Fencing contractors, smallholders and gardeners dig narrow, upright holes for posts, stakes and young trees. A spade opens far too wide a hole, and a powered auger is too much for a few posts. They need a clamshell post hole digger: a two-handled hand tool with two hinged blades that is driven into the ground, grips the loosened soil and lifts it out.

One adult uses it standing, for hours at a time, in wet soil with roots and stones. It may be left outdoors overnight. The owner must be able to replace a broken handle with ordinary hand tools. The hole may open out toward the surface, since the post is packed round with fill.

The maker is a general hand-tool works. It has forging, welding, machining, woodworking, presswork, plastics moulding, heat treatment, painting and plating, and it can buy castings, bar, tube, sheet, timber and standard hardware.

| Need | Target or limit |
|---|---|
| Yearly volume | 20,000 |
| Overall length | at most 1,550 mm |
| Mass | at most 4 kg |
| Hole depth | 600 mm, with the handle ends still 700 mm above ground |
| Hole width at the post's foot | 90 to 180 mm |
| Hole width at the surface, at full depth | at most 250 mm |
| Width over the handles at full spread | at most 500 mm |
| Squeeze at each blade's tip, for 100 N at each handle end | at least 300 N |
| Hand load, blades blocked | 150 N across each handle end, no permanent bend |
| Driving load | 1,000 N along each blade, no permanent bend |
| Soil lifted | damp loam and clay; dry sand as well |

The designer's answer:

**Where the length and the leverage go**

A 600 mm hole and 700 mm of handle above it make 1,300 mm the least length. I take 1,400 mm, which leaves 800 mm above ground and stays clear of the 1,550 mm limit.

The pivot's height divides that length between squeeze and hand travel. At 400 mm above the tips, 100 N at the hand gives 100 × 1,000 / 400 = 250 N, which is too little. At 200 mm it gives 600 N, but the same closing movement at the tips spreads the handles to about 620 mm overall. I put the pivot 300 mm above the tips: 100 × 1,100 / 300 = 367 N. At the full 150 N each tip carries 550 N.

**Crossed or uncrossed handles**

Crossed handles, like scissors, close the blades as the hands come together, and they need less room at the mouth of a deep hole. But each handle then stands on the opposite side from its blade. With handles 51 mm and tips 59 mm from the centre, a 1,000 N strike needs 1,000 × 110 / 1,100 = 100 N at each hand just to stop the tool folding. Uncrossed, each pole stands almost over its own blade, 8 mm out of line, and the same sum gives 7 N. This tool is driven far more often than it is deep in a hole, so I leave the handles uncrossed. Spreading them grips the soil, and the price is a wider hole mouth.

**The poles**

The worst bending is near the socket, where a bolt hole weakens the wood. Taking the full moment at the upper bolt, 150 N × 1,084 mm = 163 Nm on 3,800 mm³ is 43 MPa in a 38 mm pole. Dry ash breaks at roughly 100 MPa, soaked ash at about 65 MPa. A 30 mm pole would see 98 MPa, so it is out. A steel tube of the same mass, about 32 × 1 mm, has the bolt hole in its most stressed fibres and reaches about 305 MPa, above the yield of mild steel. It would need a stronger grade and something to stop the bolts crushing it. I choose ash dowel, 1,160 mm long, sawn, drilled in a jig and varnished.

**One pressing from socket to cutting edge**

Each scoop could be a blade welded to a tube socket. That puts a weld in the most heavily bent region, and the carbon steel that a digging edge wants is awkward to weld. At 20,000 a year press tools are justified, so socket, throat, blade and pivot ears are one pressing in 2 mm C45 sheet. It is formed soft, pierced, hardened and tempered to about 45 HRC, then zinc plated and baked. I estimate a local stress of about 300 MPa at the root of the throat, still to be tested. Soft drawing steel would yield there. In 3 mm sheet the two scoops would gain about 0.8 kg and take the tool to 4.4 kg.

Pressing asks for one thickness and gentle changes of section. The socket is a U, 39.2 mm wide inside. It leaves 0.6 mm a side round the pole, because ash that gains eight points of moisture swells by about 0.8 mm. Over 120 mm the throat blends this U into a half-elliptic trough about 34 mm deep inside. The blades lean inward by 3 degrees, and their tips stand 117 mm apart with the handles parallel. The tip is rounded, with a 30 degree bevel ground on the hollow side down to a 0.5 mm land.

**How the blades meet**

Two equal blades would butt edge on edge, 2 mm against 2 mm, and any side play could let them cross and wedge. I make the outer blade 112 mm wide and the inner one 104 mm, so the inner edges pass inside with 2 mm to spare on each side. The inner shoulders then seat in the outer trough at 15.8 degrees between the handles. This costs a second set of press tools. The ears need one anyway: the outer pair is joggled out by 2.4 mm a side, one sheet thickness plus 0.4 mm of play, to lie outside the inner pair.

**A pivot that can be tightened**

If the ears turned directly on a fully threaded M8 bolt, they would wear on its thread, and tightening the nut would pinch the joint. A 12 × 1.5 mm steel sleeve, 44 mm long, solves both. The outer ears are clamped on its ends, and the inner ears turn on it with 0.8 mm of side play in all. Each ear carries (150 + 550) / 2 = 350 N, or 15 MPa on 12 × 2 mm. Tightening to 15 Nm gives about 15 / (0.2 × 0.008) = 9.4 kN, which is 190 MPa in the sleeve, under the 235 MPa of S235.

**Holding the wood without crushing it**

Two M6 bolts per handle, 47 mm apart, run in the plane of movement. When the hands spread, the pole presses on the socket's mouth and its lower end pulls on the lower bolt. With the pressure centred 9 mm inside the mouth, that pull is 150 × 1,074 / 57 = 2.8 kN. A 14.2 mm nut flange alone would put 23 MPa on the wood. A curved saddle washer, 36 × 26 mm in 2 mm S355, bears on about 770 mm² and brings it to 3.6 MPa. Wet ash takes about 4.6 MPa across the grain. Tightening loads it too: beyond the lock nut's own drag, 3.4 Nm already gives 3.4 / (0.2 × 0.006) = 2.8 kN, so the assembly sheet and the owner's leaflet must limit the torque. The socket's mouth presses harder, with 150 N + 2.8 kN on some 18 × 38 mm, or 4.3 MPa on average and more at the rim. If that dents a soaked pole, the socket's back must reach further up.

The bolts are carriage bolts in square holes, so one socket spanner tightens them. Their heads lie on flats pressed out by 0.5 mm, which lets the 2.4 mm square neck end just clear of the wood.

I buy the bolts, lock nuts and pivot washers, all zinc plated. A bought rubber strap goes round one handle.

**A stop for the fingers**

The handles are 64 mm apart when parallel. With nothing between them they would go on to touch at the top, which can crush fingers. A buffer 64 mm high on one pole, 400 mm below the ends, stops them at parallel, which limits the tips to 117 mm apart. It is moulded in a hard thermoplastic EPDM rubber, 36 mm across, and its foot is hollowed to fit the pole, so it cannot turn.

A fifth set of the same M6 bolt, saddle washer and lock nut holds it. Here the saddle lies under the bolt's head, on the outside of the pole, so all saddles have a square hole for the neck. The nut sits at the bottom of an 18 mm bore, which takes the socket spanner. Pressing the hands together with 150 N puts 150 × 1,100 / 700 = 236 N on the buffer. The pole then carries 150 N × 400 mm = 60 Nm at the bolt hole, or 16 MPa. With 12,000 MPa for the stiffness of ash, its end bends in by 150 × 400² × 1,100 / (3 × 12,000 × 102,000) = 7 mm, so the two poles leave about 50 mm between their ends. Both poles are drilled alike, so one spare fits either side.

**Putting it together**

Each pole is laid in its socket. The bolts go in from the back, then the saddles and flanged lock nuts from the open side, while there is still room for the spanner. The buffer is bolted to the inner scoop's pole. The sleeve is pushed through the inner ears, and the two halves are brought together. A washer and the M8 × 65 bolt go in from one side, a washer and the lock nut from the other. The strap goes on last. To change a handle, the owner removes the pivot bolt and then two M6 nuts, or three on the pole with the buffer.

**Check against the brief**

- Volume: the processes suit 20,000 a year; not costed.
- Length: met, 1,400 mm.
- Mass: met, about 3.6 kg, of which the poles are 1.8 kg.
- Depth: met. At 600 mm the handle ends stand 800 mm above ground, and about 790 mm with the blades shut.
- Width at the foot: met if the user turns the tool between strikes. The narrower blade is 104 mm wide above its shoulders but under 90 mm over about the last 25 mm, while the tips stand 117 mm apart the other way. The widest point of the scoops, over the bolt heads, is 155 mm with the blades shut.
- Width at the surface: met, but only because the brief lets the mouth open out. Shutting the blades fully at 600 mm depth takes 223 mm. In a straight-sided hole the handles meet the rim first, so the user must widen the mouth as the hole deepens.
- Width over the handles: met, 441 mm with the blades shut.
- Squeeze: met, 367 N with the handles parallel and about 355 N with the blades shut, where the levers are 1,083 and 305 mm.
- Hand load: to be tested. I expect the saddle washer's rim to begin to yield at about 161 N, a thin margin. Yielding there beds the washer in and does not release the handle. But it is a permanent bend, which the brief rules out: if it shows at 150 N, the washer needs thicker sheet. The poles must be loaded soaked as well, and made thicker if they stay bent.
- Driving load: to be tested. Shared by two bolts, it puts an average of 500 / (6 × 38) = 2.2 MPa on the wood, and more near the socket's back, which alone holds the bolts. The edge on a stone is the open question.
- Damp soil: to be tested. The tips squeeze a plug from 117 mm to 34 mm.
- Dry sand: missed. The shut tips stay 34 mm apart and the sides some 20 mm apart at the waist, so sand and small stones run out. Closing the tips would mean cutting back the side edges that hold the soil. I see no cheap cure, so before the press tools are made I ask the buyer: may dry sand be wetted before it is lifted, if a trial shows that it then stays in, or are blades that close worth a smaller bite and a weaker hold on damp soil? Their tips would have to start less than 100 mm apart, since closing them from 117 mm takes 22 degrees and spreads the handles to about 560 mm, over the limit.
- Handle replacement: met, with a 10 mm socket on an extension, two 13 mm spanners and, for a plain pole, a drill.
- Hours of use and nights outdoors: not shown. Soil scours the zinc off the edges, and water can enter the poles at the bolt holes, which need sealing. A long wet trial must cover rust, loosening and tired hands.

Two more weak spots remain. Before release, a trial with gloved hands must show that the 64 mm between the handles is enough, less the 14 mm that the poles bend and the few millimetres that the buffer gives when the hands are pressed together with 150 N. And springback in the outer ears must be corrected at die try-out, though the pivot bolt draws them onto the sleeve.

design.py (build123d, millimetres) builds the pieces and their assembly, and ends with product, the parts list, where each made piece names the folder of its shop programs. Its other words: bodies: what moves as one, the first standing still; joins: how the copies of a body hold; joints: a tree, each at 0 in the pose drawn; holds_by: the pair that keeps a setting, or hand, or load; stops: copies that meet at the end of a range; order: each copy with the way it comes from, and how far; show: about six seconds of the product at work; stands: false if it is held, hung or bolted down; digs: goes into the ground; in_place: wound, tied or threaded where it sits; yearly: how many are made in a year; spec: the ratings, loads, sizes and flows of such a product.

FILE: design.py
"""Clamshell post hole digger: two pressed scoops that nest on one pivot, each with a wooden handle."""

from math import atan, degrees, hypot, radians, sqrt, tan

from build123d import *


# Scoops and handles have their origin on the pivot, the tip toward +x and the back toward -z.
LENGTH = 1400
SPREAD = 0.5
FULL_SPREAD = 15.8
HAND_FORCE, STRIKE_FORCE = 150, 1000  # ratings in N: across the top of each handle, and along each blade

HANDLE_D = 38
HANDLE_OFFSET = 51  # pivot to the handle's axis
HANDLE_END = 60  # pivot to the end that lies in the socket
BOLT_XS = (-16, 31)
BOLT_HOLE, SQUARE_R = 6.6, 0.8  # ISO 273 clearance for M6; square in the scoops and saddles, for the ISO 8678 neck
PAD_D, PAD_RISE, PAD_FLANK = 11, 0.5, 4  # pressed flat under each bolt head and nut, measured inside
SADDLE_L, SADDLE_W, SADDLE_R = 36, 26, 5  # curved washer that spreads a bolt's pull on the wood

SHEET = 2
BACK = -HANDLE_OFFSET - HANDLE_D / 2  # inside of the socket's back
EAR_R, EAR_Z = 35, -22
EAR_PLAY = 0.4  # on each side, between the nested ears
BED_R = HANDLE_D / 2 + 0.2  # curve of the socket's back
SOCKET_HALF = HANDLE_D / 2 + 0.6  # half the width of either socket, with room for damp wood
JOGGLE, JOGGLE_RUN = SHEET + EAR_PLAY, 28  # the outer ears step out above the handle's axis
SLEEVE_D, SLEEVE_WALL = 12, 1.5  # tube that is clamped between the outer ears
INNER_HOLE, OUTER_HOLE = SLEEVE_D + 0.3, 8.5  # running fit on the sleeve, clearance for M8
NOTCH, NOTCH_R = (30, -8), 15  # where the ear runs into the throat
WAIST_X, WAIST_R = 125, 100  # where the throat's edge runs into the blade's
EDGE_Z = -29  # side edges of the blade
SHOULDER_X, SHOULDER_R = 220, 125  # they round off toward the tip
TIP_X, TIP_LENGTH = 300, 38
INNER_BLADE = 50  # half the width inside the trough
BLADE_PLAY = 2  # on each side, so that the inner blade's edges pass inside the outer's
OUTER_BLADE = INNER_BLADE + SHEET + BLADE_PLAY
BLADE_DEPTH = 34  # of the half ellipse that either trough follows
BLADE_LEAN = 3  # toward the other blade
THROAT_X, BLADE_X, THROAT_STEPS = 40, 160, 12  # the throat blends the socket into the blade
BLADE_RISE = 5.5  # of the blade's back over the socket's, where the throat ends
BEVEL, LAND = 30, 0.5  # cutting edge, ground on the inside of the trough
BEVEL_R = 130  # path of the wheel, which runs out at the shoulders
FORM_TOP, FORM_OVER = 25, 10  # the pressed form, above the pivot and beyond each end

TIE_X, TIE_W, TIE_T, TIE_NECK_R = -795, 10, 3, 15
TIE_TAIL, TIE_LEAN = 78, 25  # the tail leans away, past the other handle
TIE_GRIP = 0.3  # the strap is drawn tight

BUFFER_X, BUFFER_D, BUFFER_SEAT = -700, 36, 5  # finger stop, below the hands; its foot reaches down round the handle
BUFFER_BORE, BUFFER_FLOOR = 18, 4  # room for a socket spanner, and what the nut clamps
BUFFER_HEIGHT = 64  # fills the gap between parallel handles

HANDLE_TOP = TIP_X - LENGTH
BLADE_BACK, BLADE_SLOPE = BACK + BLADE_RISE, tan(radians(BLADE_LEAN))
TIP_Z = BLADE_BACK + (TIP_X - BLADE_X) * BLADE_SLOPE - SHEET + LAND
SOCKET_DEPTH = SOCKET_HALF**2 / BED_R
SLEEVE_LENGTH = 2 * (SOCKET_HALF + JOGGLE)
PAD_TOP = HANDLE_D / 2 + PAD_RISE + SHEET  # from the handle's axis to a bolt's head or nut

M6, M6_HEAD_D, M6_HEAD_H = 6, 14, 3.3  # ISO 8678 carriage bolt
M6_LENGTH, M6_THREAD, M6_NECK = 55, 18, 2.4
# Hexagons: across flats, height. Flanges and collars: diameter, height. Washers: bore, outside, thickness.
M6_NUT, M6_FLANGE, M6_COLLAR = (10, 6.5), (14.2, 1.1), (9.4, 9.1)  # DIN 6926 lock nut
M8, M8_LENGTH, M8_HEAD, M8_WASHER = 8, 65, (13, 5.3), (8.4, 16, 1.6)  # ISO 4017 and ISO 7089
M8_NUT, M8_COLLAR = (13, 6.8), (12.2, 9.2)  # ISO 7040 lock nut

AXIS_HEIGHT = HANDLE_OFFSET + PAD_TOP + M6_HEAD_H

UP = (Align.CENTER, Align.CENTER, Align.MIN)
DOWN = (Align.CENTER, Align.CENTER, Align.MAX)


def u_section(blade, joggle, wall, f):
    """A filled U, half an ellipse with two upright walls, at the share f of the throat's length."""
    x = THROAT_X + f * (BLADE_X - THROAT_X)
    widened, deepened = 1 - (1 - f) ** 3 * (1 + 3 * f), f**3 * (10 - 15 * f + 6 * f**2)  # S-curves, 0 to 1
    flare = 12 * f * (1 - f) ** 2 * (blade - SOCKET_HALF) / (BLADE_X - THROAT_X)  # slope of the walls
    width = SOCKET_HALF + widened * (blade - SOCKET_HALF) + wall * hypot(1, flare)
    depth = SOCKET_DEPTH + deepened * (BLADE_DEPTH - SOCKET_DEPTH) + wall
    foot = BACK + widened**3 * (BLADE_RISE + (x - BLADE_X) * BLADE_SLOPE) - wall + depth  # of the walls
    ear, middle = width + joggle, foot + JOGGLE_RUN / 2
    with BuildSketch(Plane.YZ.offset(x)) as u:
        with BuildLine():
            EllipticalCenterArc((0, foot), width, depth, start_angle=180, arc_size=180)
            step = Bezier((width, foot), (width, middle), (ear, middle), (ear, foot + JOGGLE_RUN))
            mirror(step, Plane.YZ)
            Polyline(step @ 1, (ear, FORM_TOP), (-ear, FORM_TOP), (-ear, foot + JOGGLE_RUN))
        make_face()
    return u.sketch.face()


def pad(wall):
    """A flat with flanks of 45 degrees, pressed out below z = 0: its inside, or with wall its outside."""
    flat = PAD_D / 2 + wall * tan(radians(45 / 2))
    with BuildPart() as body:
        with Locations((0, 0, -PAD_RISE - wall)):
            Cone(flat, flat + PAD_FLANK, PAD_FLANK, align=UP)
    return body.part


def form(blade, joggle, wall=0):
    """Socket, throat and blade as one filled body: the scoop's inside, or with wall its outside."""
    throat = [u_section(blade, joggle, wall, step / THROAT_STEPS) for step in range(THROAT_STEPS + 1)]
    with BuildPart() as body:
        loft(throat)
        extrude(throat[0], amount=THROAT_X + EAR_R + FORM_OVER, dir=(-1, 0, 0))
        extrude(throat[-1], amount=TIP_X - BLADE_X + FORM_OVER, dir=(1, 0, BLADE_SLOPE))
        with Locations(*[(x, 0, BACK) for x in BOLT_XS]):
            add(pad(wall))
    return body.part


def make_scoop(blade, joggle, pivot_hole):
    outside, inside = form(blade, joggle, SHEET), form(blade, joggle)
    floor = BACK - 2 * SHEET
    with BuildPart() as scoop:
        add(outside)
        add(inside, mode=Mode.SUBTRACT)
        with BuildSketch(Plane.XZ) as side:  # ears and side edges
            with BuildLine():
                edge = Polyline((-EAR_R, EAR_Z), (-EAR_R, floor), (SHOULDER_X, floor))
                Polyline((-EAR_R, EAR_Z), NOTCH, (WAIST_X, EDGE_Z), (SHOULDER_X, EDGE_Z), edge @ 1)
            make_face()
            with Locations((SHOULDER_X, EDGE_Z - SHOULDER_R)):
                Circle(SHOULDER_R)
            with Locations((0, EAR_Z)):
                Circle(EAR_R)
            for corner, radius in ((NOTCH, NOTCH_R), ((WAIST_X, EDGE_Z), WAIST_R)):
                fillet(side.vertices().sort_by_distance(corner)[0], radius)
        extrude(amount=2 * blade, both=True, mode=Mode.INTERSECT)
        with BuildSketch():  # round tip
            Rectangle(2 * (TIP_X - TIP_LENGTH), 3 * blade)
            with Locations((TIP_X - TIP_LENGTH, 0)):
                Ellipse(TIP_LENGTH, blade + SHEET)
        extrude(amount=-floor, both=True, mode=Mode.INTERSECT)
        with Locations((TIP_X + BEVEL_R, 0, TIP_Z)):  # bevel
            Cone(BEVEL_R, BEVEL_R - TIP_Z / tan(radians(BEVEL)), -TIP_Z, align=UP, mode=Mode.SUBTRACT)
        with Locations(Plane.XZ):
            Hole(pivot_hole / 2)
        with BuildSketch():  # square holes keep the handle bolts from turning
            with Locations(*[(x, 0) for x in BOLT_XS]):
                RectangleRounded(BOLT_HOLE, BOLT_HOLE, SQUARE_R)
        extrude(amount=floor, mode=Mode.SUBTRACT)
    return scoop.part


def make_inner_scoop():
    return make_scoop(INNER_BLADE, 0, INNER_HOLE)


def make_outer_scoop():
    return make_scoop(OUTER_BLADE, JOGGLE, OUTER_HOLE)


def make_handle():
    with BuildPart() as handle:
        with BuildSketch(Plane.YZ.offset(HANDLE_TOP)):
            with Locations((0, -HANDLE_OFFSET)):
                Circle(HANDLE_D / 2)
        extrude(amount=HANDLE_END - HANDLE_TOP)
        with Locations(*[(x, 0, 0) for x in (*BOLT_XS, BUFFER_X)]):
            Hole(BOLT_HOLE / 2, HANDLE_OFFSET + HANDLE_D)
    return handle.part


def saddle_form(wall=0):
    """The handle's round on the x axis, with a pad below it: the washer's inside, or with wall its outside."""
    with BuildPart() as body:
        Cylinder(HANDLE_D / 2 + wall, SADDLE_L + 2 * FORM_OVER, rotation=(0, 90, 0))
        with Locations((0, 0, -HANDLE_D / 2)):
            add(pad(wall))
    return body.part


def make_handle_washer():
    outside, inside = saddle_form(SHEET), saddle_form()
    with BuildPart() as saddle:
        add(outside)
        add(inside, mode=Mode.SUBTRACT)
        with BuildSketch():
            RectangleRounded(SADDLE_L, SADDLE_W, SADDLE_R)
        extrude(amount=-HANDLE_D, mode=Mode.INTERSECT)
        with BuildSketch():  # square, for the neck of the buffer's bolt
            RectangleRounded(BOLT_HOLE, BOLT_HOLE, SQUARE_R)
        extrude(amount=-HANDLE_D, mode=Mode.SUBTRACT)
    return saddle.part


def make_pivot_sleeve():
    with BuildPart() as sleeve:
        Cylinder(SLEEVE_D / 2, SLEEVE_LENGTH)
        Hole(SLEEVE_D / 2 - SLEEVE_WALL)
    return sleeve.part


def make_tie():
    """A rubber strap drawn round the x axis, its tail toward +z."""
    with BuildPart() as tie:
        with BuildSketch(Plane.YZ) as strap:
            Circle(HANDLE_D / 2 + TIE_T)
            Rectangle(TIE_T, TIE_TAIL, align=(Align.CENTER, Align.MIN))
            fillet(strap.vertices().group_by(Axis.Y)[-2], TIE_NECK_R)
            Circle(HANDLE_D / 2 - TIE_GRIP, mode=Mode.SUBTRACT)
        extrude(amount=TIE_W / 2, both=True)
    return tie.part


def make_buffer():
    """A rubber stop on a handle that lies on the x axis, reaching toward +z."""
    with BuildPart() as buffer:
        with Locations((0, 0, HANDLE_D / 2 - BUFFER_SEAT)):
            Cylinder(BUFFER_D / 2, BUFFER_SEAT + BUFFER_HEIGHT, align=UP)
        Cylinder(HANDLE_D / 2, 2 * BUFFER_D, rotation=(0, 90, 0), mode=Mode.SUBTRACT)
        with Locations((0, 0, HANDLE_D / 2 + BUFFER_FLOOR)):
            Cylinder(BUFFER_BORE / 2, BUFFER_HEIGHT, align=UP, mode=Mode.SUBTRACT)
        Hole(BOLT_HOLE / 2)
    return buffer.part


def hexagon(flats, height):
    """A chamfered hexagon, standing on z = 0."""
    corner = flats / sqrt(3)
    with BuildPart() as blank:
        Cylinder(corner, height, align=UP)
        chamfer(blank.edges().filter_by(GeomType.CIRCLE), 0.9 * (corner - flats / 2))
        with BuildSketch():
            RegularPolygon(flats / 2, 6, major_radius=False)
        extrude(amount=height, mode=Mode.INTERSECT)
    return blank.part


def make_pivot_washer():
    bore, outside, thickness = M8_WASHER
    with BuildPart() as washer:
        Cylinder(outside / 2, thickness, align=UP)
        Hole(bore / 2)
    return washer.part


def make_handle_bolt():
    with BuildPart() as bolt:
        with BuildSketch(Plane.XZ):
            with BuildLine():
                dome = TangentArc((0, M6_HEAD_H), (M6_HEAD_D / 2, 0.15 * M6_HEAD_H), tangent=(1, 0))
                Polyline(dome @ 1, (M6_HEAD_D / 2, 0), (0, 0), dome @ 0)
            make_face()
        revolve()
        Box(M6, M6, M6_NECK, align=DOWN)
        Cylinder(M6 / 2, M6_LENGTH, align=DOWN)
    return bolt.part


def make_handle_nut():
    with BuildPart() as nut:
        add(hexagon(*M6_NUT))
        for diameter, height in (M6_FLANGE, M6_COLLAR):
            Cylinder(diameter / 2, height, align=UP)
        Hole(M6 / 2)
    return nut.part


def make_pivot_bolt():
    with BuildPart() as bolt:
        add(hexagon(*M8_HEAD))
        Cylinder(M8 / 2, M8_LENGTH, align=DOWN)
    return bolt.part


def make_pivot_nut():
    with BuildPart() as nut:
        add(hexagon(*M8_NUT))
        Cylinder(M8_COLLAR[0] / 2, M8_COLLAR[1], align=UP)
        Hole(M8 / 2)
    return nut.part


if __name__ == "__main__":
    handle, handle_bolt, handle_nut = make_handle(), make_handle_bolt(), make_handle_nut()
    handle_washer, pivot_washer = make_handle_washer(), make_pivot_washer()
    lower = Pos(0, 0, AXIS_HEIGHT)
    upper = lower * Rot(0, SPREAD, 0) * Rot(180, 0, 0)
    bolts = [half * Pos(x, 0, -HANDLE_OFFSET) for half in (upper, lower) for x in BOLT_XS]
    stop = lower * Pos(BUFFER_X, 0, -HANDLE_OFFSET)  # here the saddle lies under the bolt's head
    saddles = [*[at * Rot(180, 0, 0) for at in bolts], stop]
    nuts = [*[at * Pos(0, 0, PAD_TOP) for at in bolts], stop * Pos(0, 0, HANDLE_D / 2 + BUFFER_FLOOR)]
    near, far = (lower * Rot(turn, 0, 0) * Pos(0, 0, SLEEVE_LENGTH / 2 + SHEET) for turn in (90, -90))
    assembly = Compound(children=[
        upper * make_outer_scoop(),  # Outer scoop-1
        lower * make_inner_scoop(),  # Inner scoop-1
        upper * handle,  # Handle-1
        lower * handle,  # Handle-2
        *[at * Rot(180, 0, 0) * Pos(0, 0, PAD_TOP) * handle_bolt for at in [*bolts, stop]],  # Handle bolt
        *[at * handle_washer for at in saddles],  # Handle washer
        *[at * handle_nut for at in nuts],  # Handle nut
        lower * Rot(90, 0, 0) * make_pivot_sleeve(),  # Pivot sleeve-1
        near * pivot_washer,  # Pivot washer-1
        far * pivot_washer,  # Pivot washer-2
        near * Pos(0, 0, M8_WASHER[2]) * make_pivot_bolt(),  # Pivot bolt-1
        far * Pos(0, 0, M8_WASHER[2]) * make_pivot_nut(),  # Pivot nut-1
        lower * Pos(TIE_X, 0, -HANDLE_OFFSET) * Rot(-TIE_LEAN, 0, 0) * make_tie(),  # Tie-1
        stop * make_buffer(),  # Buffer-1
    ])

OPEN = -SPREAD - degrees(atan((2 * HANDLE_OFFSET - HANDLE_D - BUFFER_HEIGHT) / -BUFFER_X))  # on the buffer
SHUT = FULL_SPREAD - SPREAD
TIP = [TIP_X, 0, AXIS_HEIGHT + TIP_Z]


def fixings(kind, *numbers):
    return [f"Handle {kind}-{n}" for n in numbers]


def half_steps(scoop, handle, numbers, way):
    """A handle is laid in its socket, which opens toward way, and bolted."""
    return [{"put": [scoop]},
            {"put": [handle], "from": way, "travel": 100},
            {"put": fixings("bolt", *numbers), "from": [-v for v in way], "travel": 60},
            {"put": fixings("washer", *numbers), "from": way, "travel": 60},
            {"put": fixings("nut", *numbers), "from": way, "travel": 60}]


product = {
    "name": "Post hole digger",
    "yearly": 20000,
    "pieces": {
        "Outer scoop": {"folder": "outer_scoop", "material": "steel C45", "finish": "zinc steel"},
        "Inner scoop": {"folder": "inner_scoop", "material": "steel C45", "finish": "zinc steel"},
        "Handle": {"folder": "handle", "material": "ash", "finish": "ash"},
        "Handle washer": {"folder": "handle_washer", "material": "structural steel S355", "finish": "zinc steel"},
        "Pivot sleeve": {"folder": "pivot_sleeve", "material": "mild steel S235", "finish": "zinc steel"},
        "Buffer": {"folder": "buffer", "material": "rubber EPDM", "finish": "black rubber"},
        "Handle bolt": {"bought": f"carriage bolt M6 x {M6_LENGTH}, small head and short square neck, ISO 8678, class 8.8, zinc plated",
                        "material": "steel, class 8.8", "finish": "zinc steel", "grams": 14,
                        "threads": [{"male": True, "d": M6, "pitch": 1, "from": [0, 0, -M6_LENGTH], "to": [0, 0, M6_THREAD - M6_LENGTH]}]},
        "Handle nut": {"bought": "nylon-insert flange lock nut M6, DIN 6926, class 8, zinc plated", "material": "zinc steel", "finish": "zinc steel",
                       "grams": 4, "threads": [{"male": False, "d": M6, "pitch": 1, "from": [0, 0, 0], "to": [0, 0, M6_NUT[1]]}]},
        "Pivot bolt": {"bought": f"ISO4017 M8x{M8_LENGTH}", "finish": "zinc steel"},
        "Pivot washer": {"bought": "ISO7089 M8", "finish": "zinc steel"},
        "Pivot nut": {"bought": "ISO7040 M8", "finish": "zinc steel"},
        "Tie": {"bought": "rubber tie strap 10 x 3 x 200", "material": "rubber EPDM", "finish": "black rubber", "grams": 6},
    },
    "bodies": {
        "inner half": ["Inner scoop-1", "Handle-2", "Tie-1", "Buffer-1",
                       *fixings("bolt", 3, 4, 5), *fixings("washer", 3, 4, 5), *fixings("nut", 3, 4, 5)],
        # The pivot bolt clamps the outer ears on the ends of the sleeve; the inner ears turn on the sleeve
        "outer half": ["Outer scoop-1", "Handle-1", *fixings("bolt", 1, 2), *fixings("washer", 1, 2), *fixings("nut", 1, 2),
                       "Pivot sleeve-1", "Pivot bolt-1", "Pivot washer-1", "Pivot washer-2", "Pivot nut-1"],
    },
    "joins": [["Tie-1", "Handle-2", "tie"]],
    "joints": [{"name": "grip", "type": "hinge", "on": "inner half", "moves": "outer half", "at": [0, 0, AXIS_HEIGHT],
                "axis": [0, 1, 0], "range": [OPEN, SHUT], "holds_by": "hand"}],
    "stops": [{"joint": "grip", "at": OPEN, "between": ["Buffer-1", "Handle-1"]},
              {"joint": "grip", "at": SHUT, "between": ["Inner scoop-1", "Outer scoop-1"]}],
    "order": [
        *half_steps("Outer scoop-1", "Handle-1", (1, 2), [-tan(radians(SPREAD)), 0, -1]),
        {"group": "inner half", "steps": [*half_steps("Inner scoop-1", "Handle-2", (3, 4), [0, 0, 1]),
                                          {"put": fixings("washer", 5), "from": [0, 0, -1], "travel": 60},
                                          {"put": fixings("bolt", 5), "from": [0, 0, -1], "travel": 60},
                                          {"put": ["Buffer-1"], "from": [0, 0, 1], "travel": 60},
                                          {"put": fixings("nut", 5), "from": [0, 0, 1], "travel": 100},
                                          {"put": ["Pivot sleeve-1"], "from": [0, -1, 0], "travel": 60}]},
        {"put": ["@inner half"], "from": [0, 0, -1], "travel": 60},
        {"put": ["Pivot washer-1"], "from": [0, -1, 0], "travel": 50},
        {"put": ["Pivot bolt-1"], "from": [0, -1, 0], "travel": 100},
        {"put": ["Pivot washer-2"], "from": [0, 1, 0], "travel": 50},
        {"put": ["Pivot nut-1"], "from": [0, 1, 0], "travel": 50},
        {"put": ["Tie-1"], "in_place": "tied"},
    ],
    "show": [{"move": {"grip": SHUT}, "seconds": 1.5}, {"move": {"grip": OPEN}, "seconds": 1.5},
             {"move": {"grip": SHUT}, "seconds": 1.5}, {"move": {"grip": 0}, "seconds": 1.5}],
    "spec": {"size": [LENGTH, None, None], "grams": 3600,
             "loads": [{"joint": "grip", "newtons": HAND_FORCE},
                       {"on": "Inner scoop-1", "newtons": HAND_FORCE * -HANDLE_TOP / TIP_X, "way": [0, 0, -1], "at": TIP},  # the soil's answer
                       {"on": "Inner scoop-1", "newtons": STRIKE_FORCE, "way": [-1, 0, 0], "at": TIP}]},
    "stands": False,
    "digs": ["Outer scoop-1", "Inner scoop-1"],
}
